Marine research institutes need a deep-sea autonomous underwater vehicle to map and photograph rough sea bed from one ship, without a tether. Each institute orders a single vehicle with its own survey set: bathymetric side-scan and multibeam sonar, camera and flash, velocity log, and water probes. A small builder of marine robots supplies it.

The vehicle must follow steep ground at survey speed. It must also stop, climb or sink vertically and turn on the spot with no way on. The long way down and up must not drain its energy, and it must return by itself after a leak or a loss of power. The crew must be able to stop its drives from outside, and open it at sea with hand tools.

It lives in sea water and on an open deck, where it gets knocked. The ship has one crane hook, lines to steady both ends, and a 100 V charger.

The builder has a general machine shop with welding and assembly. It buys castings, forgings, sheet work, mouldings, composites, printed parts, springs, coatings and subsea electronics from outside.

| Target or limit | Value |
|---|---|
| Yearly volume | 2 |
| Depth | 4,500 m (46 MPa) |
| Endurance at 2 knots | 30 h, at 600 W average |
| Supply | 100 V DC |
| Length, width, height overall | at most 4.3, 2.1, 1.9 m |
| Mass in air | at most 1,700 kg |
| Lift on one hook | three times the weight, sling up to 10° off upright |
| Shackle | 4.75 t, 22 mm pin |
| Line at nose or tail, upward | 3,000 N |
| Line at tail, sideways | 700 N |
| Attitude when hovering | within 5° of level |

# The design

## What depth, hook and hover ask for

- Energy: 600 W × 30 h = 18 kWh.
- Drag at 2 knots: ½ × 1,025 × 1.03² × 0.8 m² × 0.3 = 130 N. The coefficient is assumed.
- Hook: 3 × 1,500 kg × 9.81 = 44,000 N.
- Fins give no force at a standstill, so thrusters must provide heave and turning.
- Two vehicles a year pay for no moulds or dies.

## Where the lift comes from

An aluminium tube fit for 46 MPa needs a bore of about 0.72 of its outside. Its metal alone then averages 0.48 × 2,700 = 1,300 kg/m³, so it sinks at any diameter. The hull therefore floods, and syntactic foam of 490 kg/m³ carries the load with 535 kg of lift per cubic metre.

| Question | Chosen | Alternative | Why it loses |
|---|---|---|---|
| Buoyancy | foam round small vessels | one aluminium pressure hull | 1,300 kg/m³ even when empty |
| Vertical thrust | four thrusters on tilting planes | fixed thrusters and two upright tunnels | each 225 mm tunnel through a 1.3 m hull costs 0.052 m³ of foam (28 kg of lift), and the main thrusters can't help in a climb |
| Sinking and rising | two dropped weights | pumped ballast | 34 l against 46 MPa takes 1.6 MJ, and needs power just when it may be lost |
| Holding the tilt | worm gear | planetary gear alone | water can drive it back, so it needs a brake |
| Frame | titanium | steel | the frame, estimated at 180 kg, gains 133 kg, or 0.25 m³ more foam |

The hull is 3,500 long, 700 wide and 1,320 mm high. Batteries lie low, at 473 mm above the keel, with electronics above them at 795 mm and solid foam in the back. Five of the six belly blocks are hollow and flood, because lift down there works against staying upright. The width limit allows planes out to 920 mm from the centre.

## From the hook to the floor

Titanium plates of 10 mm form a box amidships, with a central spine running to nose and tail. A 20 mm lug stands in the middle cross frame.

- Straight pull, at the eye: 44,000 / ((70 − 26) × 20) = 50 MPa.
- Sling 10° fore or aft: 7,640 N × 535 mm / 23,520 mm³ + 26 = 200 MPa where the lug enters its upper ribs. Grade 2 yields at about 275 MPa.
- Ribs of 10 mm would take 47 kN over a span of 420 mm: 47,000 × 420 / 8 / 11,760 = 210 MPa if the side plates hold their ends fully, and up to twice that if they don't. That would be 420 MPa, past yield. Both rows are therefore 20 mm thick, for about 3 kg more. To stay clear of the vessels' anchors and the cable windows they thicken towards each other, which leaves 95 mm between their middles and puts 7,640 × 640 / 95 = 51,500 N on the upper ribs and 44 kN on the lower. Even with free ends the upper ones see 51,500 × 420 / 4 / 23,520 = 230 MPa, which the lift test has to confirm. The trim lead, set in steps of 2.4 kg in water, allows for the added metal.

## Four thrusters on two tilting shafts

Each pair of planes shares a hollow 40 mm shaft. The worm's helix of 4.5° holds the planes without a brake.

| Axis | Needed | Available |
|---|---|---|
| Plane tilt | 346 N of broadside water × 0.105 m = 36 N m | 8 N m × 44 × 0.4 = 140 N m, rated at 120 |
| Plane thruster | 130 / 4 = 33 N at cruise | about 160 N at 4.2 N m |
| Tunnel thruster | turning at a standstill | about 120 N at 2.3 N m |
| Rudder | under 5 N m at 2 knots | 30 N m |

At 15°/s the tilt motor turns at 2.5 × 44 × 40 = 4,400 rpm. Stop pins meet 5° beyond the ±95° range.

A polymer bush near each plane's root takes the bending. There thrust and broadside water together give the shaft 235 N × 0.317 m = 74 N m, or 12 MPa. Motors and gears run in oil kept about 0.5 bar above the sea, so their housings can be thin.

## Weights that fall when the current stops

Each steel weight is 34 kg in water. With both on, the vehicle sinks. It drops one to hover and the other to rise.

A 2,500 N electromagnet holds each weight against 380 N of its own weight in air and 220 N of springs. Loss of current lets the springs push it off. Screws hold the weights on deck and come out before a dive. From then on a loss of current on the hook would drop 39 kg of steel beside the crew. A webbing strap round the hull, under each weight, is therefore its second hold. It goes on before the screw comes out, which passes through a 25 mm hole in the webbing. A weight that hangs in it at 15° pulls it with 380 / (2 × sin 15°) = 730 N; strap and snap shackle are rated for 5,000 N. The strap crosses the side-scan arrays, so it is drawn up by hand only, and its free end is a soft eye.

Once the vehicle hangs over the water, the crew trip each shackle with a line from the ship and haul the strap in by the same line. They slip the hook only when both straps lie on deck, since a weight still held could not fall in an emergency. The straps are deck gear, like the lifting sling, and aren't in the model.

## Dry space at 46 MPa

Two aluminium vessels have 180 mm bores and 35 mm walls. The hoop stress is 2 × 46 × 125² / (125² − 90.5²) = 193 MPa at the seal bore, against a yield of 275 MPa. A 70 mm flat cap sees 1.24 × 46 × (90.5 / 70)² = 95 MPa, and about twice that beside a port.

Two bought 100 V batteries hold 21 kWh in their own titanium housings.

## How the pieces are made

| Pieces | Material | Process, and what it asks |
|---|---|---|
| Hull blocks, planes, upper fin, rudder | syntactic foam, painted | milled; inside corners rounded, bolts in deep recesses |
| Stabilisers, lower fin | HDPE | milled; they take knocks and need no paint |
| Frame plates, lug, nose eye | titanium grade 2 | laser-cut flat; frame TIG-welded |
| Cross shafts, rudder stock, outriggers, sockets | titanium grade 2 | turned from bar or tube |
| Tail ring | titanium grade 2 | one bent 22 mm rod |
| Vessels, pods, drive housings | aluminium 6061-T6, hard anodised | turned or milled; O-ring spigots |
| Propellers | PA12 | sintered powder; edges 1.8 mm thick, steel sleeve in the hub |
| Saddles, bushes, chocks | acetal | milled or turned; saddles part aluminium from titanium |
| Worms | 16MnCr5 | turned, hardened, ground |
| Drop weights | mild steel, painted | sawn bar, top ground |

Sensors, motors, bearings, seals, worm wheels, connectors, junction boxes and lead plates are bought. Zinc anodes protect the aluminium.

## Cables and oil

Eight motor drivers lie in two oil-filled junction boxes, one at each end. Each box then needs one 14 mm trunk of 12 contacts instead of a cable from every motor to the control vessel.

The plane thrusters' hoses make a slack loop round the tilting shaft, run along its bore and end in a receptacle that takes the plane's plug as the plane slides on. The stop button in the port flank opens the drives' contactor only; computers and release magnets stay on.

## Building and opening it

1. Weld the frame, then fit the drives.
2. Fit instruments, batteries and vessels.
3. Lay the cables, fill and bleed the oil and test the stop with the frame still bare.
4. Bolt on the foam, then fit fins, planes and weights.

For service the back blocks unbolt from above. With its upper saddles off, a vessel lifts off its peg, and its electronics come out with the connector cap. Four screws free a plane.

## Check against the brief

| Target | Verdict |
|---|---|
| 2 a year | met: no piece needs a mould |
| 4,500 m | to be pressure-tested; the foam has a margin of 63 / 46 = 1.37, and beside the vessels' screw threads the stress is above the bore's 193 MPa, perhaps past yield; it must be worked out first, and the caps held otherwise if so |
| 30 h at 600 W | not shown: 21 / 0.6 = 35 h leaves out cold, ageing and the way down and up; the maker's capacity in the cold is needed, and power at 2 knots to be tested |
| 100 V | met: batteries, drives and the charger's deck socket are all for 100 V |
| Size | met: 3.83 × 1.84 × 1.65 m over eye, ring, planes and mast guard, of 4.3 × 2.1 × 1.9 m |
| Mass | met: 1,500 kg budget, 1,490 kg estimated, of 1,700 kg |
| Lift, 10° off | to be tested; 200 MPa in the lug and 230 MPa in the ribs, against a yield of 275 MPa |
| Shackle | met: 26 mm eye for the 22 mm pin |
| Nose line | 130 MPa in the eye, against 275; the deck round its bolts to be worked out; pull to be tested |
| Tail line, upward | to be tested; about 150 MPa estimated in the ring, and 85 MPa where the tail deck meets each rail over only 4 mm |
| Tail line, sideways | missed by the spine alone: 700 × 359 / 667 = 377 MPa, against 275; open, and to be tested; see below |
| Hover, level within 5° | to be tested in a tank; within 2° estimated |
| Return after a leak or loss of power | to be tested; both weights fall, leaving about 34 kg of lift, less up to 11 kg if an electronics vessel floods; a battery's free volume must be asked of its maker |
| Way down and up | the weights drive it, not the thrusters; its hours and the electronics' draw are to be worked out |
| Steep ground; climbing and turning on the spot | 4 × 160 = 640 N up or down, 640 × 0.65 = 416 N m in turning; to be tested at sea |
| Stopping and opening from outside | met: button in the port flank; 8 mm key for the back bolts |
| Knocks on deck | HDPE fins and mast guard take them; a blow on the foam planes is to be worked out |
| Survey set | met: all sensors asked for are in the model |

Weak spots, of which I accept all but the first:

- The rudder's well cuts the tail spine down to a strip about 40 mm high and a shelf. The bolted foam halves must help with a sideways pull. Their share must be worked out before release, or the strip needs doubler plates.
- The vehicle carries about 80 kg of lead: 48 kg fixed under the floor against the belly's lift, and 32 kg for trim.
- The worm wastes more than half of the tilt motor's power.
- The HDPE fins add almost no lift.

design.py (build123d, millimetres) builds the pieces and their assembly, and ends with product, the parts list, where each made piece names the folder of its shop programs. Part 1 of 5:

FILE: design.py
"""Deep-sea survey vehicle of the 4,500 m class: foam hull on a titanium frame, four thrusters on tilting planes."""

import functools
import math

from build123d import *


# ---------------------------------------------------------------- hull lines
# X runs aft from the nose, Y to starboard, Z up from the keel. Hull pieces and frame plates share this origin.
# Stations: x, half width, keel, back, height of the widest line, fullness above and below it (2 is an ellipse).
HULL = [
    (0, 10, 530, 590, 560, 2.0, 2.0),
    (8, 42, 440, 662, 555, 2.0, 2.2),
    (32, 80, 356, 740, 550, 2.05, 2.5),
    (85, 132, 270, 846, 550, 2.1, 2.9),
    (185, 198, 188, 978, 550, 2.2, 3.4),
    (340, 256, 116, 1112, 550, 2.25, 3.8),
    (560, 302, 46, 1226, 550, 2.25, 4.0),
    (850, 333, 8, 1292, 550, 2.2, 4.2),
    (1200, 348, 2, 1317, 550, 2.2, 4.2),
    (1550, 350, 2, 1322, 550, 2.2, 4.2),
    (1900, 338, 14, 1297, 550, 2.2, 4.2),
    (2250, 309, 52, 1231, 552, 2.2, 4.2),
    (2600, 255, 124, 1133, 558, 2.2, 3.8),
    (2930, 184, 226, 1016, 570, 2.25, 3.45),
    (3230, 109, 340, 896, 588, 2.4, 3.35),
    (3500, 38, 459, 780, 610, 2.7, 3.3),
]
LENGTH, FAR = HULL[-1][0], 1500
GAP = 1  # each block stands this far back from a seam
NOSE_JOINT, BOW_JOINT, STEP_JOINT, LIFT_X, AFT_JOINT, TAIL_JOINT = 165, 735, 1100, 1615, 2360, 2835
BACK_JOINTS = (-10, 460, BOW_JOINT, STEP_JOINT, 1355, LIFT_X, 1895, 2080, AFT_JOINT, TAIL_JOINT)
FLANK_JOINTS = (BOW_JOINT, STEP_JOINT, 1640, 2000, AFT_JOINT)
BELLY_JOINTS = (0, 300, BOW_JOINT, 1300, 1930, AFT_JOINT, TAIL_JOINT)
BILGE, BROW, SHEER, SHOULDER = 270, 756, 830, 975  # heights of the long seams
CORNER = 12  # inside corners of milled pockets
SYNTACTIC = "syntactic foam of glass microspheres in epoxy, 490 kg/m3, rated for 5000 m, crushes at 63 MPa"
HATCH, HATCH_HOLE, SEAM_BALL = (1755, 1113), (1687, 1068, 12), 6  # x, z of the top corner of the port hatch; x, z, diameter of its hole
BACK_VENT, BROW_VENT, TAIL_VENT = (2329, 910, 36), (74, 828, 12), (3064, 690, 10)  # they let the air out: x, z, diameter
TAIL_SLOT, PAD_SLOT = (3417, 770, 40, 12), (580, 40, 14, 18)  # vent slots: x, z, length, width; x, length, width, depth
# The belly blocks are tubs with a skin of 22 or more. Each tier: its floor, then x and half width at both ends
TUBS = {1: [(155, (502, 230), (712, 270)), (100, (520, 175), (694, 235))],
        2: [(155, (758, 275), (1277, 300)), (100, (776, 250), (1259, 275)), (45, (1020, 210), (1259, 215))],
        3: [(155, (1323, 300), (1907, 285))],
        4: [(155, (1953, 285), (2337, 230)), (100, (1971, 250), (2319, 170)), (70, (1971, 220), (2170, 160))],
        5: [(215, (2383, 245), (2730, 145)), (155, (2383, 220), (2590, 130))]}
BOSS_R, TIER_Z, TIER_STEP = 32, 155, 18  # bosses round the bolts; below this floor the walls stand in by a step
TUB_DRAINS, TUB_DRAIN_D = [(1080, 70), (1200, 70), (2030, 70), (2120, 70)], 30  # the other tubs drain through their wells

# ---------------------------------------------------------------- frame
PLATE, BEAD = 10, 12  # plates, and the room that a fillet weld needs
FRAME_Y = 220  # outer face of the side plates
INNER_Y, SPINE_Y, FLOOR_Z = FRAME_Y - PLATE, PLATE / 2, BILGE - PLATE
KEEL_Y, RAIL_Y, EAR_Y, NOSE_DECK_Y, TAIL_DECK_Y = 110, 254, 270, 190, 214
MAST_DECK_X, TAIL_DECK_END, EAR_X = (830, 945), 2580, (1370, 1860)
TONGUE = [(TAIL_JOINT, 75), (3148, 35)]  # x, half width: the tail deck runs on along the spine, and holds the tail sideways
SPINE_STEP = 2850
TAIL_SPINE = [(AFT_JOINT, BILGE), (2860, BILGE), (3100, 345), (3488, 476), (3488, 755), (3130, 895), (2930, 985), (SPINE_STEP, 985), (SPINE_STEP, SHEER), (AFT_JOINT, SHEER)]
LUG_W, LUG_T, LUG_FOOT, LUG_EYE_Z, LUG_EYE_D = 70, 20, 700, 1365, 26  # the eye takes the 22 mm pin of a 4.75 t shackle
LUG_ROOT, LUG_TAPER_Z, RIB_T, RIB_Z = 84, 1100, 20, (715, 810)  # two rows of ribs take the lug's pull fore and aft
GABLE = (40, 1290)  # y, z: the lift frame rises to here, and takes the pull sideways
EYE_X, EYE_D, EYE_R, EYE_END, EYE_T, EYE_ROOT = -72, 140, 92, 310, 20, 70
EYE_BOLTS = [(x, y) for x in (198, 290) for y in (-32, 32)]
RING_X, RING_Z, RING_R, RING_D = 3571, 712, 82, 22  # the tail ring stands upright
RING_LEG, RING_SPLAY = 100, 25  # its legs close toward the spine, and are welded into slots there
SHELF_Z, SHELF_HALF, WINDOW_R = 760, 49, 25
SIDE_WINDOWS, SIDE_WINDOW_Z = [(1100, 1320), (1360, 1570), (1660, 1960), (2000, 2230)], (385, 745)
LOW_DUCT, HIGH_DUCT, TOP_DUCT, DUCT_D = (160, 312), (165, 660), (100, 920), 44  # y, z of the cable ways past the vessels

# ---------------------------------------------------------------- hull bolts: M10 with a captive wide washer
BOLT_HOLE, BOLT_RECESS, WASHER_D, SMALL_WASHER_D, WASHER_T = 13, 28, 26, 20, 2
SHORT, MEDIUM, LONG = 60, 110, 160
# One pair to each back block: x, y, the seam that the block stands on, length.
BACK_BOLTS = [(268, 120, BROW, LONG), (575, 112, BROW, LONG), (905, 152, SHOULDER, LONG), (1222, 238, SHEER, LONG), (1450, 238, SHEER, LONG),
              (1805, 238, SHEER, LONG), (1978, 238, SHEER, LONG), (2234, 238, SHEER, MEDIUM), (2545, 198, SHEER, SHORT)]
FLANK_BOLTS = [(798, 937), (967, 937), (790, 445), (1060, 445), (1012, 353), *[(x, z) for x in (1285, 1530, 1740, 1925, 2105, 2280) for z in (360, 770)]]
BELLY_BOLTS = [(260, 85), (340, 85), (690, 85), *[(x, 170) for x in (790, 1240, 1340, 1890, 1990, 2300)], (2410, 85), (2770, 85)]
NOSE_BOLT_Y, NOSE_BOLT_Z = 90, 680
# Through bolts clamp a port and a starboard piece to the spine: x, z, length.
CHEEK_BOLTS = [(285, 735, MEDIUM), (622, 735, MEDIUM), (294, 398, MEDIUM), (595, 398, MEDIUM)]
QUARTER_BOLTS = [(x, z, MEDIUM) for x in (2520, 2750) for z in (370, 782)]
# clear of the tilt drive
TAIL_BOLTS = [(2945, 945, MEDIUM), (3172, 843, MEDIUM), (3172, 721, MEDIUM), (3001, 470, MEDIUM), (3415, 735, SHORT), (3415, 490, SHORT)]
THROUGH_SEAT = {MEDIUM: 47, SHORT: 22}

# ---------------------------------------------------------------- planes, fins and tunnel
BOW_X, BOW_Z, BOW_TILT = 635, 595, 87
STERN_X, STERN_Z, STERN_TILT = 3046, 630, 85
TILT_LIMIT = 95
PLANE_ROOT, PLANE_TIP, PLANE_AFT, EDGE_T = 352, 920, 340, 4
PLANE_FOILS = (520, 80), (415, 60)  # chord and thickness at root and tip
POD_Y, POD_D, POD_NOSE, NOTCH_X, NOTCH_HALF = 650, 56, -40, 280, 130
SPAR_D, SPAR_WALL, SPAR_Y, SPAR_SCREW_Y = 40, 5, (444, 830), (400, 426)
SPAR_SOCKET_D, SPAR_SOCKET_BORE, SPAR_SOCKET_Y = 50, 34, (354, 520)
FLOOD_D, FLOOD_Y = 8, (530, 815)  # the sea fills each spar through these holes in it and in both halves
PLANE_DOWELS, PLANE_DOWEL_D = [(-100, 495), (50, 495), (-70, 635), (-40, 885)], 6  # x, y of the holes that line the halves up for bonding
STAB_D, RECEPTACLE_L, STAB_PLUG_L = 10, 40, 30  # the thruster's plug, which mates as the plane goes on
OUTRIGGER_D, OUTRIGGER_HOLE, OUTRIGGER_END = 49, 49.2, 348
PAD_X, PAD_HALF, PAD_FOOT = 595, (130, 50), 272
STABILISER_FOILS = (40, 2843, 560, 85), (OUTRIGGER_END, 2868, 535, 75)  # y, leading edge, chord, thickness
STABILISER_ROOT = [(2830, 209), (3120, 140), (3420, 61)]
TIP_RECESS = 2993, 40, 20  # in a stabiliser's tip, ahead of the shaft: x, diameter, depth
TIE_X, TIE_SEAT, TIE_SLEEVE_D, TIE_SLEEVE_END = 3172, 300, 20, 235  # rod through both stabilisers
FIN_FOILS = (800, 2912, 480, 70), (1311, 2977, 405, 52)  # z, leading edge, chord, thickness
FIN_ROOT = [(2900, 1029), (3150, 930), (3410, 821)]
FIN_TOP, CAP_T = FIN_FOILS[1][0], 8
RUDDER_X, RUDDER_NOSE, RUDDER_STEP, RUDDER_PIN_Z, STOCK_D = 3245, 55, 32, 980, 20
KEEL_FIN_FOILS = (10, 3060, 340, 52), (420, 2955, 445, 71)
KEEL_FIN_ROOT = [(2950, 231), (3180, 318), (3410, 416)]
FIN_SPAR_D, FIN_SPAR_L, FIN_SPAR_X, FIN_SPAR_FOOT, KEEL_SPAR_X, KEEL_SPAR_END = 20, 360, (3030, 3130), 800, (3100, 3172), 90
POST_NECK_D = 16
TUNNEL_X, TUNNEL_Z, TUNNEL_D, LINER_D, LINER_HALF, STRUT_Y = 340, 605, 184, 225, 100, 150
DRAIN = (2905, 277), (3025, 330), 22

# ---------------------------------------------------------------- sensors and guards
MAST_X, GUARD_TOP, GUARD_R, GUARD_RING, GUARD_T, GUARD_FOOT, GUARD_ROD_D = 905, 1650, 86, (150, 210), 12, 1228, 10
BEACON, AERIAL = (922, 12, 44), (872, -6, 24)  # x, y, diameter
CAGES = [(560, 1189), (2442, 1152)]  # x and the floor of the recess: modem, long-baseline transducer
CAGE_D, CAGE_BORE, CAGE_R, CAGE_T, CAGE_ROD, ROD_D = 140, 104, 61, 8, 100, 8
WINDOW_X, WINDOW_Z, WINDOW_D, WINDOW_DEPTH = 256, 976, 134, 46  # upward sonar in the forehead, at 45 degrees
MOUTH_X, MOUTH_Z, SONAR_PLUG_Y = 112, (382, 474), 35
RANGER_Z, RANGER_D = 322, 48
MULTIBEAM_X, MULTIBEAM_Z, MULTIBEAM_BOLT_Y, MULTIBEAM_PLUG_Y = (380, 480), 172, 85, 40
SIDESCAN_X, SIDESCAN_Y, SIDESCAN_Z, SIDESCAN_BOLTS, SIDESCAN_PLUG = (1320, 1912), 230, 130, [(1400, 255), (1830, 255)], (1570, 255)
SONAR_POST_D, SONAR_POST_BORE, SONAR_GAP = 28, 12, 2  # the survey sonars stand on metal posts, clear of the foam
CAMERA_X, FLASH_X, CAMERA_D, LOG_X, LOG_D, LOG_Z = 600, 2460, 110, 885, 200, 47
PROBE_Y, PROBE_D, PROBE_L = 186, 48, 250  # the water probes stand out of the belly beside the log
WEIGHT_X, WEIGHT_D, WEIGHT_H, WEIGHT_TOP, RELEASE_D = (1475, 1755), 240, 110, 110, 90
EJECTOR_X, EJECTOR_D, EJECTOR_WIRE, EJECTOR_L, EJECTOR_FREE, EJECTOR_SINK = 85, 23, 2.5, 36, 50, 30
DECK_SCREW_L, DECK_SCREW_HOLE, DECK_SCREW_RECESS, POLE_THREAD_L = 90, 11, (18, 41), 25  # M10, up through each weight into its magnet
TRIM_AT, TRIM_PLATE, TRIM_BOLT_Z, TRIM_BOLT_L = [(800, 605), (2285, 520)], (100, 240, 10), 105, 45  # x, z of the lead on each side plate
TRIM_STACKS, TRIM_MOST = (3, 3), 5  # plates in a stack, fore and aft, for sea water of 1,025 kg/m3; each plate more takes bolts 10 longer
BALLAST_AT, BALLAST_STACKS, BALLAST_BOLT_L = [(1070, 165), (2145, 165)], (6, 3), 80  # x, y of more such stacks under the floor; the fore ones take longer bolts
BUTTON_AT, BUTTON_D, BUTTON_L = (1060, 898), 40, 88  # x, z: the stop button to port, the main switch opposite it
DECK_SOCKET_AT, DECK_SOCKET_WELL = (2300, 705), 56  # for charging and data, to starboard
PLUG_HOLE, STEM, SMALL_STEM, SOCKET_D = 32, 24, 16, 20  # sensors stand on M24 x 1.5 and M16 x 1.5 stems
LOG_SCREWS, LOG_PLUG_Y, RELEASE_SCREW_Y = [(LOG_X + x, y) for x in (-55, 55) for y in (-55, 55)], 88, 15

# ---------------------------------------------------------------- thrusters
# Z runs from the spar's axis to the propeller.
POD_BORE, POD_SEAL, POD_THREAD, POD_TUBE, SPIGOT_L = 48, 50, 52, (30, 250), 22
STATOR_Z, ROTOR_D, FRONT_BEARING_Z, REAR_BEARING_Z, POD_SEAL_Z = (66, 216), 29, 46, 245, (263, 270)
PROP_SHAFT_D, PROP_SEAT_D, PROP_SHAFT_END, HUB_D, HUB_Z, DRIVE_PIN_Z = 15, 12, 340, 44, (284, 324), 289
HUB_SLEEVE_D, HUB_FLANGE, HUB_SLOT, HUB_SHORT = 18, (28, 3), (4.1, 7.5), 0.5  # flange: diameter, thickness; slot: width, depth
REAR_SEAT_D, END_FLOAT = 32.02, 0.3  # the cap slides over the rear bearing
LEAD_Y, LEAD_HOLE, DIMPLE, POD_BLEED_Z, POD_BLEED_SEAT = -17, 9, 2, 258.5, 24
ANODE_D, ANODE_BORE, ANODE_T, ANODE_PCD = 44, 26, 3, 35  # one zinc ring on each pod and each motor can
PROP_D, TUNNEL_PROP_D, PITCH_RATIO, BLADES = 250, 172, 0.76, 3
BLADE_SECTIONS = [(0.12, 34, 10), (0.4, 58, 7), (0.68, 66, 4.5), (0.9, 48, 3), (0.99, 18, 2.2)]  # share of the radius, chord, thickness
BLADE_EDGE = 1.8  # both edges are half round, and this thick
STRUT_FLANGE, STRUT_SCREWS = (76, 8), [(x, y) for x in (-29, 29) for y in (-13, 13)]

# ---------------------------------------------------------------- tilt drives
# Y is the cross shaft, X the worm, with the motor toward +X.
MODULE, TEETH, WORM_D, WORM_L, FACE, BACKLASH = 2.5, 44, 32, 52, 24, 0.3
WORM_Z, LEAD = (MODULE * TEETH + WORM_D) / 2, math.pi * MODULE
HELIX = math.degrees(math.atan(MODULE / WORM_D))  # under 5 degrees: the planes stay where they are set
BOX_X, BOX_Y, BOX_Z, BOX_BORE, WORM_BORE, BOX_FEET = 80, 40, (-84, 110), 130, 47, [(x, y) for x in (-60, 60) for y in (-26, 26)]
COVER_D, COVER_T, COVER_IN, COVER_OUT, COVER_PCD, SHAFT_SEAL_Y = 160, 8, 28, 57, 146, (41, 48)
SHAFT_D, SHAFT_BORE, SHAFT_END, SHAFT_SPIGOT, CABLE_SLOT, SLOT_W, LOOP_Y = 40, 16, 440, 39.6, (60, 96), 12, 66
KEY_W, KEY_H, KEY_L, KEY_SINK = 12, 8, 45, 5  # DIN 6885 A
STOP_D, STOP_HOLE, STOP_R, STOP_ANGLE, STOP_SINK = 12, 11.96, 40, 117, 13  # the pins meet 5 degrees beyond the limit
HUB_SCREW_Y, ENCODER_R, ENCODER_PORT, BLEED_PORT = -18, 46, (20, -30), (40, -BOX_Y, WORM_Z + 20)
PILLAR_D, PILLAR_BORE, PILLAR_L, PILOT_D, PILOT_L, BUSH_D, BUSH_L, BARB, BARB_Z = 13, 6.5, 24, 9, 5, 44, 30, 0.3, 321
DOWELS, DOWEL_HOLES, DOWEL_SLOT, DOWEL_UP, LEAD_IN, DRIVE_ROOM = [(35, 26), (-35, -26)], (5.97, 6.02), (10, 6.05), 6, 1.5, 125  # dowels 6 x 16: tight in the seat, free in the housing
FLANGE_D, FLANGE_T, FLANGE_PCD, REGISTER_L = 88, 10, 76, 10
CAN_D, CAN_BORE, CAN_THREAD, CAN_END, CAN_FLOOR = 64, 56, 58, 190, 14
MOTOR_D, MOTOR_L, MOTOR_Z, MOTOR_PCD, MOTOR_SHAFT_D, COUPLING_Z = 52, 130, FLANGE_T + SPIGOT_L + 2, 30, 12, 29
SOCKET_DEPTH, KEYWAY_L, OIL_HOLE = COUPLING_Z + 6, COUPLING_Z - 2, 3.5  # for a key DIN 6885 4 x 4 x 25
RUDDER_HEAD_T, RUDDER_LIMIT, RUDDER_PIN_HOLE = 20, 30, 5.97

# ---------------------------------------------------------------- vessels
# Z runs in from the face that carries the connectors.
BATTERY_X, BATTERY_Z, BATTERY_D, BATTERY_L, BATTERY_CAP = (1005, 2225), 473, 368, 600, 70
VESSEL_X, VESSEL_Z, VESSEL_D, VESSEL_BORE, VESSEL_SEAL, VESSEL_L = (1015, 2215), 795, 250, 180, 181, 464
LID_T, LID_FLANGE, LID_PCD, PORT_PCD, PORTS, LID_GROOVES, LID_CORD, VENT = 70, 43, 215, 124, 12, (50, 59), 3.5, (0, -36, 0)
LINK, FORE_BATTERY, RADIO_PORT, BASELINE, MAIN_SWITCH, BOW_TRUNK, STERN_TRUNK, FORE_RELEASE, DECK, AFT_BATTERY, AFT_RELEASE, STOP = range(PORTS)  # the control vessel's ports
SADDLE_X, SADDLE_T, SADDLE_Y, UPPER_SADDLE_Y, SADDLE_GAP = (1130, 1420, 1810, 2100), 30, 208, 155, 2
SADDLE_FOOT, BATTERY_SCREW, VESSEL_SCREW = (100, 298), (196, 549), (141, 871)  # y, and the z of the washer's seat
CHOCK, CHOCK_BOLT, BATTERY_PAD, BATTERY_PAD_Y = (45, 160, 48), (17, 60), (40, 100, 5), 145  # each battery lies between a chock and two pads on the lift frame
ANCHOR, ANCHOR_AT, ANCHOR_SCREW_X, ANCHOR_SEAT = (84, 32, 34), (60, -57), 26, 22  # on each blind cap: its sizes, and its middle
PEG_D, PEG_L, PEG_OUT, PEG_SLOT = 14, 38, 19, (20, 14.5)  # it drops over a peg on a rib of the lift frame
CLIP_Z, LINK_D, TRUNK_D = (658, 698), 10, 14  # screws of the cable clips on the middle saddles
TRAY_T, TRAY_Y, TRAY_HALF, TRAY_END, TRAY_LUG, TRAY_SCREWS = 3, -20, 86, 462, (45, 25), [(-25, 10), (25, 10)]
# Bought electronics: width, height, length, and where each stands on its tray (x, z).
POWER, TRANSCEIVER, RADIO = ((60, 50, 80), [(-46, 146)]), ((56, 36, 70), [(17, 160)]), ((30, 24, 70), [(64, 160)])
FUSES, CONTACTOR, BACKUP = ((56, 24, 30), [(-51, 203)]), ((44, 56, 60), [(-54, 252)]), ((36, 40, 70), [(62, 252)])
CONVERTER, COMPUTER, SWITCH = ((60, 22, 70), [(8, 252), (0, 424)]), ((96, 60, 90), [(-28, 339)]), ((40, 30, 80), [(52, 339)])
SONAR_UNIT = (130, 70, 170), [(0, 200)]
BOARD, BOARD_Z, BOARD_HOLES, STANDOFF = (110, 64, 1.6), 426, [(x, y) for x in (-50, 50) for y in (-27, 27)], 8
BOARD_ROW, BOARD_SOCKETS = -24, {"computer": -38, "leak": -26, "stop": -15, "contactor": -4, "fore": 7, "aft": 18, "supply": 29, "backup": 39.5}
LEAD_ENDS = {**dict.fromkeys(BOARD_SOCKETS, 10), "leak": 8, "supply": 13, "backup": 13}  # each lead enters its plug this far above the board
LEAK_Z = TRAY_END - 30
# Oil-filled boxes, depth gauge and block anodes stand on a foot with two screws: length, width, height or diameter.
JUNCTION, COMPENSATOR, GAUGE, BLOCK_ANODE = (200, 100, 60), (200, 100, 90), (100, 60, 40), (100, 60, 30)
BOX_WALL, BOX_FLOOR, BOX_LID, DRIVER, DRIVER_X = 10, 12, 8, (36, 70, 22), (-66, -22, 22, 66)  # four motor drivers lie in each junction box
WATER_PROBE, WATER_PROBE_AT = (10, 8), (BOX_WALL - JUNCTION[0] / 2, -28, 43)  # low on each box's end wall, where water would settle
BOW_BOX, STERN_BOX, GAUGE_AT, BOW_ANODE_AT, STERN_ANODE_AT = (870, 650), (64, 540), (2720, 466), (-156, 820), (2690, 466)


# ================================================================ features
def slab(x, y, z, mode=Mode.ADD):
    """A box between the limits given on each axis."""
    with Locations((min(x), min(y), min(z))):
        Box(abs(x[1] - x[0]), abs(y[1] - y[0]), abs(z[1] - z[0]), align=(Align.MIN,) * 3, mode=mode)


def pocket(axis, x, y, z, radius=CORNER):
    """A pocket milled along an axis, with round corners."""
    box = Solid.make_box(abs(x[1] - x[0]), abs(y[1] - y[0]), abs(z[1] - z[0]), Plane((min(x), min(y), min(z))))
    add(box.fillet(radius, box.edges().filter_by(axis)), mode=Mode.SUBTRACT)


def peg(points, along, d, length, mode=Mode.ADD):
    """Cylinders that start at the points."""
    with Locations(*[Plane(p, z_dir=along) for p in points]):
        Cylinder(d / 2, length, align=(Align.CENTER, Align.CENTER, Align.MIN), mode=mode)


def drill(points, along, d, depth):
    peg(points, along, d, depth, Mode.SUBTRACT)


PITCH = {3: 0.5, 4: 0.7, 5: 0.8, 6: 1, 8: 1.25, 10: 1.5, 16: 1.5, 24: 1.5}
TAP_DRILL = {3: 2.5, 4: 3.3, 5: 4.2, 6: 5, 8: 6.8, 10: 8.5, 16: 14.5, 24: 22.5}


def tap(points, along, d, depth, drilled=None):
    """Blind threads, drilled three pitches deeper."""
    drill(points, along, TAP_DRILL[d], drilled or depth + math.ceil(3 * PITCH[d]))
    drill(points, along, d, depth)


def countersink(points, along, d, hole, depth):
    with Locations(*[Plane(p, z_dir=along) for p in points]):
        Cone(d / 2, hole / 2, (d - hole) / 2, align=(Align.CENTER, Align.CENTER, Align.MIN), mode=Mode.SUBTRACT)
    drill(points, along, hole, depth)


def prism(plane, corners, length, mode=Mode.ADD):
    extrude(plane * Face(Wire.make_polygon(corners)), length, dir=plane.z_dir, mode=mode)


def turn(*corners, mode=Mode.ADD):
    """Revolves a profile of (diameter, z) corners about Z."""
    revolve(Face(Wire.make_polygon([(d / 2, 0, z) for d, z in corners])), Axis.Z, mode=mode)


def ring(outside, bore, z):
    turn((bore, z[0]), (outside, z[0]), (outside, z[1]), (bore, z[1]))


def place(point, outward, x_dir=None):
    return Plane(point, x_dir=x_dir, z_dir=outward).location


def circle(radius, count, z=0, start=0):
    return [(radius * math.cos(a), radius * math.sin(a), z) for a in (math.radians(start + 360 * k / count) for k in range(count))]


def both_sides_of(half):
    """An upright outline from the (across, z) corners of one half."""
    return half + [(-y, z) for y, z in half[::-1]]


def mirrored(shape, plane=Plane.XZ):
    with BuildPart() as other_hand:
        add(shape)
        mirror(about=plane, mode=Mode.REPLACE)
    return other_hand.part


X, Y, Z = Vector(1, 0, 0), Vector(0, 1, 0), Vector(0, 0, 1)
SIDES, ALL = (-1, 1), (-FAR, FAR)


# ================================================================ hull: syntactic foam, milled from bonded blocks
def station(x, half, keel, back, mid, above, below):
    """The hull's outline at one station."""
    points = []
    for k in range(33):
        across, up = -math.sin(math.pi * k / 16), -math.cos(math.pi * k / 16)
        high, full = (back - mid, above) if up > 0 else (mid - keel, below)
        reach = (abs(across) ** full + abs(up) ** full) ** (-1 / full)
        points.append((x, half * reach * across, mid + high * reach * up))
    return Wire([Edge.make_spline(points, [(0, -half * math.pi / 16, 0)] * 2, parameters=list(range(33)), scale=False)])


@functools.cache
def hull():
    return Solid.make_loft([station(*row) for row in HULL])


def cut_from_hull(x, y, z):
    add(hull())
    slab(x, y, z, Mode.INTERSECT)


def between(joints, k):
    return joints[k] + GAP, joints[k + 1] - GAP


def grip(length):
    """Foam between a bolt's washer and the plate that it screws into."""
    return length - WASHER_T - PLATE


def bolt_holes(seats, outward):
    """Recess and clearance hole for bolts whose washers bear at the seats."""
    drill(seats, outward, BOLT_RECESS, 500)
    drill(seats, -outward, BOLT_HOLE, LONG)


def skin_at(point, outward):
    """Where a line leaves the hull, and the normal there."""
    return max(hull().find_intersection_points(Axis(point, outward)), key=lambda hit: hit[0].dot(outward))


def scallops(seats, outward, r=BOLT_RECESS / 2 + 2):
    """Where the skin is steep a recess opens downhill, and leaves no thin lip."""
    for seat in map(Vector, seats):
        normal = skin_at(seat, outward)[1]
        if abs(normal.dot(outward)) < 0.66:
            mouth = Plane(seat, x_dir=normal - outward * normal.dot(outward), z_dir=outward)
            lip = math.floor(min((skin_at(mouth.from_local_coords((r, side * r, 0)), outward)[0] - seat).dot(outward) for side in SIDES))
            with BuildSketch(mouth.offset(lip), mode=Mode.PRIVATE) as opening:
                Circle(r)
                Rectangle(60, 2 * r, align=(Align.MIN, Align.CENTER))
            extrude(opening.sketch, 400, dir=outward, mode=Mode.SUBTRACT)


def through_bolt_holes(bolts):
    bolt_holes([(x, THROUGH_SEAT[length], z) for x, z, length in bolts], Y)


def back_seats(k):
    x, y, seam, length = BACK_BOLTS[k]
    return [(x, side * y, seam + PLATE + grip(length)) for side in SIDES]


def start_back_block(k, deck_x, deck_y):
    """A slice of the back, let in over its deck plate and bolted down from above."""
    seam = BACK_BOLTS[k][2]
    cut_from_hull(between(BACK_JOINTS, k), ALL, (seam + GAP, FAR))
    pocket(Axis.Z, deck_x, (-deck_y - 2, deck_y + 2), (0, seam + PLATE))
    bolt_holes(back_seats(k), Z)
    scallops(back_seats(k), Z)


def cage_recess(x, floor):
    drill([(x, 0, floor)], Z, CAGE_D + 12, 200)
    drill([(x, 0, floor)], -Z, PLUG_HOLE, 500)


WINDOW = Plane((WINDOW_X, 0, WINDOW_Z), x_dir=(0, 1, 0), z_dir=(-1, 0, 1))
NOSE_DUCT_Y, NOSE_DUCT_TOP, VAULT_Y, VAULT_TOP = 60, 850, 124, 945  # cable and vessel room under the back
FILLER_Y, FILLER_Z = 184, 570  # the flanks reach in through the side plates' windows, and add their lift there


def make_forehead():
    with BuildPart() as block:
        start_back_block(0, (NOSE_JOINT - 14, FAR), NOSE_DECK_Y)
        pocket(Axis.Z, (-FAR, EYE_END + 6), (-EYE_R - 12, EYE_R + 12), (0, BROW + PLATE + EYE_T + GAP))
        pocket(Axis.Z, (NOSE_JOINT + 10, FAR), (-NOSE_DUCT_Y, NOSE_DUCT_Y), (0, NOSE_DUCT_TOP))
        pocket(Axis.Z, (TUNNEL_X - 45, TUNNEL_X + 45), (0, NOSE_DECK_Y + 2), (0, NOSE_DUCT_TOP - 25))
        drill([WINDOW.origin], WINDOW.z_dir, WINDOW_D + 1, 100)
        drill([WINDOW.origin], -WINDOW.z_dir, 50, 80)
        drill([(WINDOW_X + 45, 0, BROW)], Z, PLUG_HOLE, WINDOW_Z - 45 - BROW)
        drill([Vector(BROW_VENT[0], 0, BROW_VENT[1]) + WINDOW.z_dir * 20], -WINDOW.z_dir, BROW_VENT[2], 90)
    return block.part


def make_crown():
    with BuildPart() as block:
        start_back_block(1, (0, FAR), NOSE_DECK_Y)
        slab((0, FAR), (-NOSE_DUCT_Y, NOSE_DUCT_Y), (0, NOSE_DUCT_TOP), Mode.SUBTRACT)
        cage_recess(*CAGES[0])
    return block.part


def guard_rods():
    return [(MAST_X + x, y, z) for x, y, z in circle(GUARD_R, 6, GUARD_FOOT)]


def make_mast_block():
    with BuildPart() as block:
        start_back_block(2, (MAST_DECK_X[0] - 6, MAST_DECK_X[1] + 6), FRAME_Y + 6)
        for x, y, d in (BEACON, AERIAL):
            drill([(x, y, SHOULDER)], Z, max(d + 2, 30), 400)
        drill(guard_rods(), Z, GUARD_ROD_D + 0.2, 100)
    return block.part


def gable(more=0):
    """The lift frame above the side plates: (y, z) corners."""
    return both_sides_of([(INNER_Y + more, SHEER), (GABLE[0] + more, GABLE[1] + more)])


def make_back_block(k):
    """Blocks 3 to 7 roof the vessels; the two amidships close round the lift frame and its lug."""
    with BuildPart() as block:
        start_back_block(k, (0, LENGTH), RAIL_Y)
        slab((0, LENGTH), (-VAULT_Y, VAULT_Y), (0, VAULT_TOP), Mode.SUBTRACT)
        for x in (x for x in SADDLE_X if BACK_JOINTS[k] < x < BACK_JOINTS[k + 1]):
            pocket(Axis.Z, (x - SADDLE_T - 2, x + SADDLE_T + 2), (-UPPER_SADDLE_Y - 5, UPPER_SADDLE_Y + 5), (0, VESSEL_SCREW[1] + 15))
        if LIFT_X in BACK_JOINTS[k:k + 2]:
            slab((LIFT_X - LUG_ROOT / 2 - 2, LIFT_X + LUG_ROOT / 2 + 2), (-LUG_T / 2 - 6, LUG_T / 2 + 6), ALL, Mode.SUBTRACT)
            with BuildSketch(Plane.YZ.offset(LIFT_X)) as room:
                Polygon(*gable(6), align=None)
                fillet(room.vertices().group_by(Axis.Y)[-1], CORNER)
            extrude(amount=PLATE / 2 + 4, both=True, mode=Mode.SUBTRACT)
        if BACK_JOINTS[k] < BACK_VENT[0] < BACK_JOINTS[k + 1]:
            wall_holes([BACK_VENT[:2]], BACK_VENT[2])
    return block.part


def hatch_seam():
    """The middle line of the ball cutter that sinks the hatch's outline 1 mm into the skin."""
    (x, z), r = HATCH, 15
    outline = [*[(x, SHEER - 10 + 33 * k) for k in range(8)], (x, z - 2 * r), *[(x - r + u, z - r + v) for u, v, _ in circle(r, 12)[:4]], (x - 2 * r, z), (x - 60, z), (x - 105, z), (LIFT_X - 10, z)]
    return Edge.make_spline([at + normal * (SEAM_BALL / 2 - 1) for at, normal in (skin_at((u, 0, v), -Y) for u, v in outline)])


def make_hatch_block(seam=True):
    """The hatch in its port side is one with the block, and only its outline is cut"""
    x, z, d = HATCH_HOLE
    with BuildPart() as block:
        add(make_back_block(5))
        drill([(x, round(skin_at((x, 0, z), -Y)[0].Y) + 25, z)], -Y, d, 100)
        if seam:
            path = hatch_seam()
            add(Solid.sweep(Face(Wire.make_circle(SEAM_BALL / 2, Plane(path @ 0, z_dir=path % 0))), path), mode=Mode.SUBTRACT)
    return block.part


def make_aft_back_block():
    with BuildPart() as block:
        start_back_block(8, (0, TAIL_DECK_END + 6), TAIL_DECK_Y)
        slab((0, LENGTH), (-TONGUE[0][1] - 2, TONGUE[0][1] + 2), (0, SHEER + PLATE), Mode.SUBTRACT)
        pocket(Axis.Z, (0, CAGES[1][0] + 40), (-NOSE_DUCT_Y, NOSE_DUCT_Y), (0, TOP_DUCT[1]))
        cage_recess(*CAGES[1])
    return block.part


SONAR_Z = sum(MOUTH_Z) / 2


def make_nose_cap():
    with BuildPart() as cap:
        cut_from_hull((-10, NOSE_JOINT), ALL, (BILGE + GAP, BROW - GAP))
        slab((-10, MOUTH_X), ALL, MOUTH_Z, Mode.SUBTRACT)
        bolt_holes([(NOSE_JOINT - grip(SHORT), side * NOSE_BOLT_Y, NOSE_BOLT_Z) for side in SIDES], -X)
        drill([(NOSE_JOINT, side * NOSE_BOLT_Y, SONAR_Z) for side in SIDES], -X, BOLT_HOLE, 60)
        drill([(NOSE_JOINT, SONAR_PLUG_Y, SONAR_Z)], -X, BOLT_RECESS, 60)
        drill([(NOSE_JOINT, 0, RANGER_Z)], -X, RANGER_D + 2, 200)
    return cap.part


@functools.cache
def cheek():
    with BuildPart() as panel:
        cut_from_hull((NOSE_JOINT + 2 * GAP, BOW_JOINT - GAP), (SPINE_Y, FAR), (BILGE + GAP, BROW - GAP))
        slab((0, NOSE_JOINT + PLATE + BEAD), (0, KEEL_Y + 2), ALL, Mode.SUBTRACT)
        slab((0, FAR), (0, SPINE_Y + BEAD), (BROW - BEAD, FAR), Mode.SUBTRACT)  # room for the spine's welds
        slab((0, FAR), (0, 80), (0, 370), Mode.SUBTRACT)  # cable duct
        pocket(Axis.Y, (0, 262), (0, 104), (0, 465))
        pocket(Axis.Y, (BOW_X - 115, FAR), (0, 110), (BOW_Z - 160, BOW_Z + 120))  # tilt drive
        drill([(TUNNEL_X, 0, TUNNEL_Z)], Y, TUNNEL_D, 400)
        drill([(TUNNEL_X, 0, TUNNEL_Z)], Y, LINER_D + 1, LINER_HALF)
        with Locations(Plane((TUNNEL_X, 205, TUNNEL_Z), z_dir=Y)):
            Cone(TUNNEL_D / 2, TUNNEL_D / 2 + 18, 100, align=(Align.CENTER, Align.CENTER, Align.MIN), mode=Mode.SUBTRACT)
        extrude(pad_outline(GAP), 100, dir=Y, mode=Mode.SUBTRACT)
        drill([(BOW_X, 0, BOW_Z)], Y, OUTRIGGER_HOLE, 400)
        through_bolt_holes(CHEEK_BOLTS)
    return panel.part


def make_starboard_cheek():
    with BuildPart() as panel:
        add(cheek())
        pocket(Axis.Z, (TUNNEL_X - SPAR_D / 2 - 1, TUNNEL_X + SPAR_D / 2 + 1), (-50, STRUT_Y + SPAR_D / 2 + 1), (TUNNEL_Z, FAR))  # it slides on over the strut
    return panel.part


def pad_outline(more=0):
    with BuildSketch(Plane((PAD_X, PAD_FOOT, BOW_Z), x_dir=X, z_dir=Y)) as outline:
        Ellipse(PAD_HALF[0] + more, PAD_HALF[1] + more)
    return outline.sketch


def make_plane_pad():
    """The flat land that a bow plane turns on; its front runs down into the cheek."""
    nose = PAD_X - PAD_HALF[0]
    with BuildPart() as pad:
        extrude(pad_outline(), OUTRIGGER_END - PAD_FOOT, dir=Y)
        with BuildSketch():
            with BuildLine():
                RadiusArc((nose - 4, PAD_FOOT + 18), (nose + 125, OUTRIGGER_END), 170)
                Polyline((nose + 125, OUTRIGGER_END), (nose + 125, 400), (nose - 4, 400), (nose - 4, PAD_FOOT + 18))
            make_face()
        extrude(amount=FAR, mode=Mode.SUBTRACT)
        drill([(BOW_X, 0, BOW_Z)], Y, OUTRIGGER_HOLE, 400)
        x, length, width, depth = PAD_SLOT
        with BuildSketch(Plane((x, OUTRIGGER_END, BOW_Z), x_dir=X, z_dir=-Y)):
            SlotOverall(length, width)
        extrude(amount=depth, mode=Mode.SUBTRACT)
    return pad.part


def flank_seats(x0, x1):
    return [(x, FRAME_Y + grip(SHORT), z) for x, z in FLANK_BOLTS if x0 < x < x1]


def trim_bolts(stations=TRIM_AT):
    return [(x, z + side * TRIM_BOLT_Z) for x, z in stations for side in SIDES]


def make_flank(k, starboard=True):
    """A hatch over the vessels, built to starboard. The first and the last cover the trim lead."""
    (x0, x1), (wide, long, thick) = between(FLANK_JOINTS, k), TRIM_PLATE
    with BuildPart() as panel:
        cut_from_hull((x0, x1), (FRAME_Y, FAR), (BILGE + GAP, (SHEER if k else SHOULDER) - GAP))
        for low, high in (span for span in SIDE_WINDOWS if x0 < sum(span) / 2 < x1):
            filler = Solid.make_box(high - low - 8, FRAME_Y - FILLER_Y, SIDE_WINDOW_Z[1] - 4 - FILLER_Z, Plane((low + 4, FILLER_Y, FILLER_Z)))
            add(filler.fillet(WINDOW_R, filler.edges().filter_by(Axis.Y)))
        bolt_holes(flank_seats(x0, x1), Y)
        for x, z in (p for p in TRIM_AT if x0 < p[0] < x1):
            pocket(Axis.Y, (x - wide / 2 - 4, x + wide / 2 + 4), (0, FRAME_Y + TRIM_MOST * thick + 2), (z - long / 2 - 4, z + long / 2 + 4))
            drill([(u, INNER_Y, v) for u, v in trim_bolts([(x, z)])], Y, BOLT_RECESS, PLATE + TRIM_MOST * thick + 16)
        if x0 < BUTTON_AT[0] < x1:
            wall_holes([BUTTON_AT], BUTTON_D + 4)
        if starboard and x0 < DECK_SOCKET_AT[0] < x1:
            wall_holes([DECK_SOCKET_AT], DECK_SOCKET_WELL)
    return panel.part


def make_port_flank(k):
    return mirrored(make_flank(k, False))


@functools.cache
def make_quarter():
    """The starboard panel between the vessels and the tail."""
    with BuildPart() as panel:
        cut_from_hull((AFT_JOINT + GAP, TAIL_JOINT - GAP), (SPINE_Y, FAR), (BILGE + GAP, SHEER - GAP))
        slab((0, LENGTH), (0, 100), (420, 750), Mode.SUBTRACT)  # junction box, hoses and depth gauge
        slab((0, 2492), (0, 120), ALL, Mode.SUBTRACT)
        slab((0, LENGTH), (0, SPINE_Y + 14), (0, BILGE + 14), Mode.SUBTRACT)  # room for the spine's weld
        through_bolt_holes(QUARTER_BOLTS)
    return panel.part


def tail_spine_outline():
    with BuildSketch() as outline:
        Polygon(*TAIL_SPINE, align=None)
        fillet(outline.vertices().filter_by(lambda v: v.X > TAIL_JOINT and v.Y != SHEER), CORNER)
    return outline.sketch


def ring_legs():
    """The tail ring's straight ends, from their feet in the spine to its bow; the upper one first."""
    bow = [Vector(RING_X, 0, RING_Z) + (Z * side * RING_R).rotate(Axis.Y, -side * RING_SPLAY) for side in (1, -1)]
    return [Edge.make_line(at - (X * RING_LEG).rotate(Axis.Y, -side * RING_SPLAY), at) for at, side in zip(bow, (1, -1))]


@functools.cache
def make_tail_half():
    with BuildSketch(Plane.XZ) as spine_room:
        add(tail_spine_outline())
        offset(amount=3)
    with BuildSketch(Plane.XZ) as slots:
        SlotArc(Edge.make_line(*DRAIN[:2]), DRAIN[2])
        with Locations(TAIL_SLOT[:2]):
            SlotOverall(*TAIL_SLOT[2:])
    with BuildSketch(Plane.XZ) as ring_room:
        for leg in ring_legs():
            SlotArc(Plane.XZ.to_local_coords(leg), RING_D + 8)
    with BuildPart() as half:
        cut_from_hull((TAIL_JOINT + GAP, LENGTH + 10), (GAP, FAR), ALL)
        extrude(spine_room.sketch, SPINE_Y, dir=Y, mode=Mode.SUBTRACT)
        pocket(Axis.Y, (0, STERN_X + 104), (0, 90), (STERN_Z - 125, STERN_Z + 125))  # tilt drive
        pocket(Axis.Y, (RUDDER_X - 53, RUDDER_X + 53), (0, 52), (435, 800))  # rudder drive
        pocket(Axis.Y, (STERN_X + 10, RUDDER_X), (0, 52), (435, 560))
        pocket(Axis.Y, (2880, 2950), (0, 52), (262, 560))
        for end, deep in ((3020, TONGUE[0][1] + 2), (TONGUE[1][0] + 10, 56)):  # tail deck
            pocket(Axis.Y, (0, end), (0, deep), (SHEER - 7, SHEER + PLATE + 7), 11)
        wall_holes([TAIL_VENT[:2]], TAIL_VENT[2])
        for x in (*FIN_SPAR_X, RUDDER_X):
            pocket(Axis.Y, (x - 14, x + 14), (0, FIN_SPAR_D / 2 + 2), (FIN_SPAR_FOOT - 25, FAR))
        for x in KEEL_SPAR_X:
            pocket(Axis.Y, (x - 14, x + 14), (0, FIN_SPAR_D / 2 + 2), (0, 460))
        extrude(ring_room.sketch, RING_D / 2 + 2, dir=Y, mode=Mode.SUBTRACT)
        extrude(slots.sketch, 300, dir=Y, mode=Mode.SUBTRACT)
        drill([(STERN_X, 0, STERN_Z)], Y, OUTRIGGER_HOLE, 400)
        drill([(TIE_X, 0, STERN_Z)], Y, TIE_SLEEVE_D + 1, 400)
        through_bolt_holes(TAIL_BOLTS)
    return half.part


def belly_seats(x0, x1):
    return [(x, side * y, FLOOR_Z - grip(SHORT)) for x, y in BELLY_BOLTS if x0 < x < x1 for side in SIDES]


def hollow(k):
    """Mills a belly block out to a tub that floods. Its bosses and end walls bear on the floor, and the cradle's chocks stand under these walls."""
    ends = between(BELLY_JOINTS, k)
    for floor, fore, aft in TUBS.get(k, []):
        with BuildSketch(Plane.XY.offset(floor), mode=Mode.PRIVATE) as tier:
            Polygon(*both_sides([fore, aft])[::-1], align=None)
            offset(amount=-CORNER)
            with Locations(*pairs(BELLY_BOLTS, ends)):
                Circle(BOSS_R + TIER_STEP * (floor < TIER_Z) + CORNER, mode=Mode.SUBTRACT)
            offset(amount=CORNER)
        extrude(tier.sketch, BILGE, dir=Z, mode=Mode.SUBTRACT)
    if drains := pairs(TUB_DRAINS, ends):
        deck_holes(drains, TUB_DRAIN_D)


def start_belly_block(k, floor_x, floor_y):
    """A slice of the belly, let in under the floor and bolted up from below."""
    cut_from_hull(between(BELLY_JOINTS, k), ALL, (-10, BILGE - GAP))
    pocket(Axis.Z, floor_x, (-floor_y - 2, floor_y + 2), (FLOOR_Z, FAR))
    hollow(k)
    bolt_holes(belly_seats(*between(BELLY_JOINTS, k)), -Z)


def lamp_well(x):
    drill([(x, 0, 0)], Z, CAMERA_D + 8, BILGE)


def make_chin():
    with BuildPart() as block:
        start_belly_block(0, (NOSE_JOINT - 6, FAR), KEEL_Y)
    return block.part


def make_camera_block():
    middle = sum(MULTIBEAM_X) / 2
    with BuildPart() as block:
        start_belly_block(1, (0, FAR), KEEL_Y + 10)
        slab(MULTIBEAM_X, ALL, (0, MULTIBEAM_Z + SONAR_GAP), Mode.SUBTRACT)
        drill([(middle, side * MULTIBEAM_BOLT_Y, 0) for side in SIDES], Z, SONAR_POST_D + 2 * SONAR_GAP, BILGE)
        drill([(middle, MULTIBEAM_PLUG_Y, 0)], Z, BOLT_RECESS, BILGE)
        lamp_well(CAMERA_X)
    return block.part


def make_log_block():
    """The log's well opens at 45 degrees, and so stands 15 degrees clear of its beams."""
    well = LOG_D / 2 + 4
    with BuildPart() as block:
        start_belly_block(2, (0, FAR), FRAME_Y)
        drill([(LOG_X, 0, -10)], Z, 2 * well, FAR)
        with Locations((LOG_X, 0, 0)):
            Cone(well + LOG_Z, well, LOG_Z, align=(Align.CENTER, Align.CENTER, Align.MIN), mode=Mode.SUBTRACT)
        drill([(LOG_X, side * PROBE_Y, 0) for side in SIDES], Z, PROBE_D + 2, BILGE)
    return block.part


def ejectors(middles=WEIGHT_X):
    return [x + side * EJECTOR_X for x in middles for side in SIDES]


def make_weight_block():
    with BuildPart() as block:
        start_belly_block(3, (0, LENGTH), EAR_Y)
        drill([(x, 0, WEIGHT_TOP + 2) for x in WEIGHT_X], -Z, WEIGHT_D + 10, 200)
        drill([(x, 0, 0) for x in WEIGHT_X], Z, RELEASE_D + 10, BILGE)
        for side in SIDES:
            pocket(Axis.Z, SIDESCAN_X, (side * SIDESCAN_Y, side * FAR), (-10, SIDESCAN_Z + SONAR_GAP))
        drill([(x, side * y, 0) for x, y in SIDESCAN_BOLTS for side in SIDES], Z, SONAR_POST_D + 2 * SONAR_GAP, BILGE)
        drill([(SIDESCAN_PLUG[0], side * SIDESCAN_PLUG[1], 0) for side in SIDES], Z, BOLT_RECESS, BILGE)
        drill([(x, 0, WEIGHT_TOP) for x in ejectors()], Z, EJECTOR_D + 2, EJECTOR_L - EJECTOR_SINK)
    return block.part


def make_belly_block():
    with BuildPart() as block:
        start_belly_block(4, (0, LENGTH), FRAME_Y)
    return block.part


def make_flash_block():
    with BuildPart() as block:
        start_belly_block(5, (0, LENGTH), KEEL_Y + 10)
        lamp_well(FLASH_X)
    return block.part


# ================================================================ planes and fins
def foil_side(lead, chord, thick):
    """One side of a NACA four-digit foil, from the leading edge aft."""
    shares = [(k / 12) ** 2 for k in range(13)]
    return [(lead + chord * s, 5 * thick * (0.2969 * s ** 0.5 - 0.126 * s - 0.3516 * s ** 2 + 0.2843 * s ** 3 - 0.1036 * s ** 4) + EDGE_T / 2 * s) for s in shares]


def foil(lead, chord, thick):
    side = foil_side(lead, chord, thick)
    points = [(x, -y) for x, y in side[:0:-1]] + side
    return Wire([Edge.make_spline(points, parameters=list(range(len(points)))), Edge.make_line(points[-1], points[0])])


def half_foil(lead, chord, thick):
    side = [(x, -y) for x, y in foil_side(lead, chord, thick)]
    skin = Edge.make_spline(side, [(0, -thick / 8), (Vector(side[-1]) - Vector(side[-2])) * 1.05], parameters=list(range(len(side))), scale=False)
    return Wire([skin, *Wire.make_polygon([side[-1], (lead + chord, 0), side[0]], close=False).edges()])


def wing(stations, plane=Plane.XY, section=foil):
    """A straight-tapered wing through two stations along the plane's normal."""
    add(Solid.make_loft([plane * Pos(0, 0, at) * section(*sizes) for at, *sizes in stations], ruled=True))


def trim_root(plane, arc, toward, shift=0):
    """Cuts a wing's root to the hull's line."""
    a, b, c = [(u, v + shift) for u, v in arc]
    rim = Wire([Edge.make_three_point_arc(a, b, c), *Wire.make_polygon([c, (c[0], c[1] + toward), (a[0], a[1] + toward), a], close=False).edges()])
    extrude(plane.offset(-100) * Face(rim), 200, dir=plane.z_dir, mode=Mode.SUBTRACT)


SPANWISE = Plane((0, 0, 0), x_dir=X, z_dir=Y)


def groove(end, along, d, length):
    """A round channel with a ball end."""
    with Locations(Plane(end, x_dir=-Z, z_dir=along)):
        Cylinder(d / 2, length, align=(Align.CENTER, Align.CENTER, Align.MIN), mode=Mode.SUBTRACT)
    with Locations(Plane(end, x_dir=along, z_dir=Z)):
        Sphere(d / 2, mode=Mode.SUBTRACT)

@functools.cache
def make_plane_half():
    """The shaft runs along Y and the chord along X. Two halves are bonded round spar and pod."""
    with BuildPart() as half:
        wing([(y, PLANE_AFT - chord, chord, thick) for y, (chord, thick) in zip((PLANE_ROOT, PLANE_TIP), PLANE_FOILS)], SPANWISE, half_foil)
        groove((0, SPAR_Y[1] + 1, 0), -Y, SPAR_D + 0.2, 600)
        groove((0, SPAR_SOCKET_Y[1] + 1, 0), -Y, SPAR_SOCKET_D + 0.2, 600)
        drill([(0, y, 0) for y in SPAR_SCREW_Y], Z, 14, 100)  # key holes for the spar's screws
        drill([(0, y, 0) for y in FLOOD_Y], Z, FLOOD_D, 100)
        deck_holes(PLANE_DOWELS, PLANE_DOWEL_D)
        groove((POD_NOSE + POD_D / 2, POD_Y, 0), X, POD_D + 0.2, 400)
        extrude(propeller_notch(), 100, dir=Z, mode=Mode.SUBTRACT)
    return half.part


def propeller_notch():
    """The bay for the propeller, and the wedge where the pod comes through the skin."""
    edge = [(105, 7), (NOTCH_X, POD_D / 2 + 1), (NOTCH_X, NOTCH_HALF), (PLANE_AFT + 10, NOTCH_HALF + 20)]
    with BuildSketch(Plane.XY.offset(-10)) as notch:
        Polygon(*[(x, POD_Y - y) for x, y in edge], *[(x, POD_Y + y) for x, y in edge[::-1]], align=None)
        fillet(notch.vertices().filter_by(lambda v: v.X < PLANE_AFT), 6.1)
    return notch.sketch


def make_stabiliser():
    """Built about the stern shaft's level, so that one piece serves both sides."""
    with BuildPart() as fin:
        wing(STABILISER_FOILS, SPANWISE)
        trim_root(Plane.XY, STABILISER_ROOT, -300)
        drill([(STERN_X, 0, 0)], Y, OUTRIGGER_HOLE, 400)
        drill([(TIP_RECESS[0], OUTRIGGER_END, 0)], -Y, *TIP_RECESS[1:])
        drill([(TIE_X, TIE_SEAT, 0)], Y, BOLT_RECESS, 100)
        drill([(TIE_X, 0, 0)], Y, BOLT_HOLE, 400)
        drill([(TIE_X, 0, 0)], Y, TIE_SLEEVE_D + 0.2, TIE_SLEEVE_END)
    return fin.part


def make_upper_fin():
    with BuildPart() as fin:
        wing(FIN_FOILS)
        trim_root(Plane.XZ, FIN_ROOT, -400)
        drill([(RUDDER_X, 0, 0)], Z, 2 * RUDDER_NOSE + 4, FAR)
        slab((RUDDER_X - RUDDER_NOSE + 5, LENGTH), ALL, ALL, Mode.SUBTRACT)
        slab((0, LENGTH), ALL, (FIN_TOP - CAP_T, FAR), Mode.SUBTRACT)
        drill([(FIN_SPAR_X[0], 0, 0)], Z, FIN_SPAR_D + 0.2, FIN_SPAR_FOOT + FIN_SPAR_L)
        drill([(FIN_SPAR_X[0], 0, 0)], Z, POST_NECK_D + 0.2, FAR)
        drill([(FIN_SPAR_X[1], 0, 0)], Z, FIN_SPAR_D + 0.2, FAR)
    return fin.part


def make_rudder():
    with BuildSketch() as plan:
        with Locations((RUDDER_X, 0)):
            Circle(RUDDER_NOSE)
            Rectangle(300, 2 * RUDDER_NOSE, align=(Align.MIN, Align.CENTER))
    with BuildPart() as blade:
        wing(FIN_FOILS)
        extrude(plan.sketch, FAR, mode=Mode.INTERSECT)
        trim_root(Plane.XZ, FIN_ROOT, -400, 6)
        slab((0, RUDDER_X + RUDDER_STEP), ALL, (FIN_TOP - CAP_T - 2, FAR), Mode.SUBTRACT)
        drill([(RUDDER_X, 0, 0)], Z, STOCK_D + 0.2, FAR)
        drill([(RUDDER_X, -50, RUDDER_PIN_Z)], Y, 6, 100)
    return blade.part


KEEL_FIN_SEAT = (KEEL_SPAR_X[1], 0, KEEL_SPAR_END - 40)


def make_lower_fin():
    with BuildPart() as fin:
        wing(KEEL_FIN_FOILS)
        trim_root(Plane.XZ, KEEL_FIN_ROOT, 300)
        drill([(x, 0, KEEL_SPAR_END) for x in KEEL_SPAR_X], Z, FIN_SPAR_D + 0.2, 400)
        bolt_holes([KEEL_FIN_SEAT], -Z)
    return fin.part


# ================================================================ frame: 10 mm titanium plate, cut by laser and TIG-welded
# Seams that a hull block lies on are bevelled, welded through and dressed flush; their bevels are not drawn
def window(axis, u, v, radius=WINDOW_R):
    """An opening through a plate, between limits on the two other axes."""
    spans = [u, v]
    spans.insert((Axis.X, Axis.Y, Axis.Z).index(axis), (-LENGTH, LENGTH))
    pocket(axis, *spans, radius)


def deck_holes(points, d):
    drill([(x, y, 0) for x, y in points], Z, d, FAR)


def wall_holes(points, d):
    drill([(x, -FAR, z) for x, z in points], Y, d, 2 * FAR)


def frame_holes(points, d):
    drill([(0, y, z) for y, z in points], X, d, LENGTH)


def pairs(points, x=(0, LENGTH)):
    """Those of the points that lie between two stations, to port and starboard."""
    return [(p[0], side * p[1]) for p in points if x[0] < p[0] < x[1] for side in SIDES]


def both_sides(half):
    return half + [(x, -y) for x, y in half[::-1]]


def foot_screws(where, size):
    """The two screws of a box or probe that stands at a place."""
    return [where * Pos(side * (size[0] / 2 + 10), side * 22, 8) for side in SIDES]


def foot_holes(*units):
    for unit in units:
        for screw_place in foot_screws(*unit):
            drill([screw_place.position], -Plane(screw_place).z_dir, 6, 8 + PLATE)


BOW_JUNCTION = place((BOW_BOX[0], INNER_Y, BOW_BOX[1]), -Y, X)
BOW_COMPENSATOR = place((BOW_BOX[0], -INNER_Y, BOW_BOX[1]), Y, X)
STERN_JUNCTION, STERN_COMPENSATOR = (place((AFT_JOINT, side * STERN_BOX[0], STERN_BOX[1]), X, Z) for side in (1, -1))
STOP_PLACE, SWITCH_PLACE = (place((BUTTON_AT[0], side * FRAME_Y, BUTTON_AT[1]), side * Y) for side in SIDES)
DECK_SOCKET_PLACE = place((DECK_SOCKET_AT[0], FRAME_Y, DECK_SOCKET_AT[1]), Y)
METHANE_PLACE, CTD_PLACE = (place((LOG_X, side * PROBE_Y, FLOOR_Z), -Z) for side in SIDES)
BOW_ANODE, STERN_ANODE = place((BOW_JOINT + PLATE, *BOW_ANODE_AT), X, Z), place((STERN_ANODE_AT[0], -SPINE_Y, STERN_ANODE_AT[1]), -Y, -X)
GAUGE_PLACE = place((GAUGE_AT[0], SPINE_Y, GAUGE_AT[1]), Y, -X)
PORT_PLATE = Pos(0, -FRAME_Y - INNER_Y, 0)
MULTIBEAM_MID = sum(MULTIBEAM_X) / 2
CHOCKS = [Pos(x, 0, BILGE) * Rot(0, 0, angle) for x, angle in zip(BATTERY_X, (180, 0))]
CHOCK_SEATS = [(CHOCK_BOLT[0], side * CHOCK_BOLT[1], CHOCK[2]) for side in SIDES]


def make_floor():
    with BuildPart() as floor:
        prism(Plane.XY.offset(FLOOR_Z), both_sides([(BOW_JOINT, FRAME_Y), (EAR_X[0] - 20, FRAME_Y), (EAR_X[0], EAR_Y), (EAR_X[1], EAR_Y), (EAR_X[1] + 20, FRAME_Y), (AFT_JOINT, FRAME_Y)]), PLATE)
        for x in ((1015, 1100), (1170, 1380), (1850, 2060), (2140, 2215)):
            window(Axis.Z, x, (-135, 135))
        for side in SIDES:
            for x in ((1525, 1598), (1635, 1705)):
                window(Axis.Z, x, (side * 40, side * 190))
        deck_holes(pairs(BELLY_BOLTS + SIDESCAN_BOLTS + [(x, SADDLE_FOOT[0]) for x in SADDLE_X], (BOW_JOINT, AFT_JOINT)), 10)
        deck_holes(pairs([(x + side * TRIM_BOLT_Z, y) for x, y in BALLAST_AT for side in SIDES]), 10)
        deck_holes([(bolt.position.X, bolt.position.Y) for bolt in on(CHOCKS, CHOCK_SEATS)], 10)
        deck_holes(LOG_SCREWS, 9)
        deck_holes([(LOG_X, LOG_PLUG_Y)], BOLT_RECESS)
        deck_holes(pairs([(LOG_X, PROBE_Y)]), SMALL_STEM)
        deck_holes(pairs([(x, RELEASE_SCREW_Y) for x in WEIGHT_X]), 6.6)
    return floor.part


def make_side_plate():
    """The starboard plate; the port one is the same piece."""
    with BuildPart() as plate:
        prism(Plane.XZ.offset(-FRAME_Y), [(BOW_JOINT, BILGE), (AFT_JOINT, BILGE), (AFT_JOINT, SHEER), (STEP_JOINT, SHEER), (STEP_JOINT, SHOULDER), (BOW_JOINT, SHOULDER)], PLATE)
        window(Axis.Y, (840, 985), (320, 580))
        window(Axis.Y, (790, 1010), (735, 905))
        for x in SIDE_WINDOWS:
            window(Axis.Y, x, SIDE_WINDOW_Z)
        wall_holes(FLANK_BOLTS + trim_bolts(), 10)
        wall_holes([BUTTON_AT, DECK_SOCKET_AT], STEM)
        foot_holes((BOW_JUNCTION, JUNCTION), (PORT_PLATE.inverse() * BOW_COMPENSATOR, COMPENSATOR))
    return plate.part


def make_bow_frame():
    with BuildPart() as frame:
        slab((BOW_JOINT, BOW_JOINT + PLATE), (-INNER_Y, INNER_Y), (BILGE, SHOULDER))
        for z in ((300, 460), (BOW_Z + BOX_Z[0], 725), (775, 940)):
            window(Axis.X, (-KEEL_Y, KEEL_Y), z)
        foot_holes((BOW_ANODE, BLOCK_ANODE))
    return frame.part


def make_lift_frame():
    with BuildPart() as frame:
        prism(Plane.YZ.offset(LIFT_X - PLATE / 2), [(INNER_Y, BILGE), *gable(), (-INNER_Y, BILGE)], PLATE)
        slab((0, LENGTH), (-LUG_T / 2 - 0.1, LUG_T / 2 + 0.1), (LUG_FOOT, FAR), Mode.SUBTRACT)
        window(Axis.X, (-105, 105), (330, 570))
        for side in SIDES:
            frame_holes([(side * y, z) for y, z in (LOW_DUCT, TOP_DUCT)], DUCT_D)
            window(Axis.X, (side * (HIGH_DUCT[0] - DUCT_D / 2 - 4), side * (HIGH_DUCT[0] + DUCT_D / 2 + 4)), (HIGH_DUCT[1] - 55, HIGH_DUCT[1] + 50), 20)
    return frame.part


def make_lift_rib():
    """Lies against the lift frame, from the lug to a side plate."""
    with BuildPart() as rib:
        slab((PLATE / 2, LUG_ROOT / 2), (LUG_T / 2 + 0.1, INNER_Y - 0.1), (-RIB_T / 2, RIB_T / 2))
    return rib.part
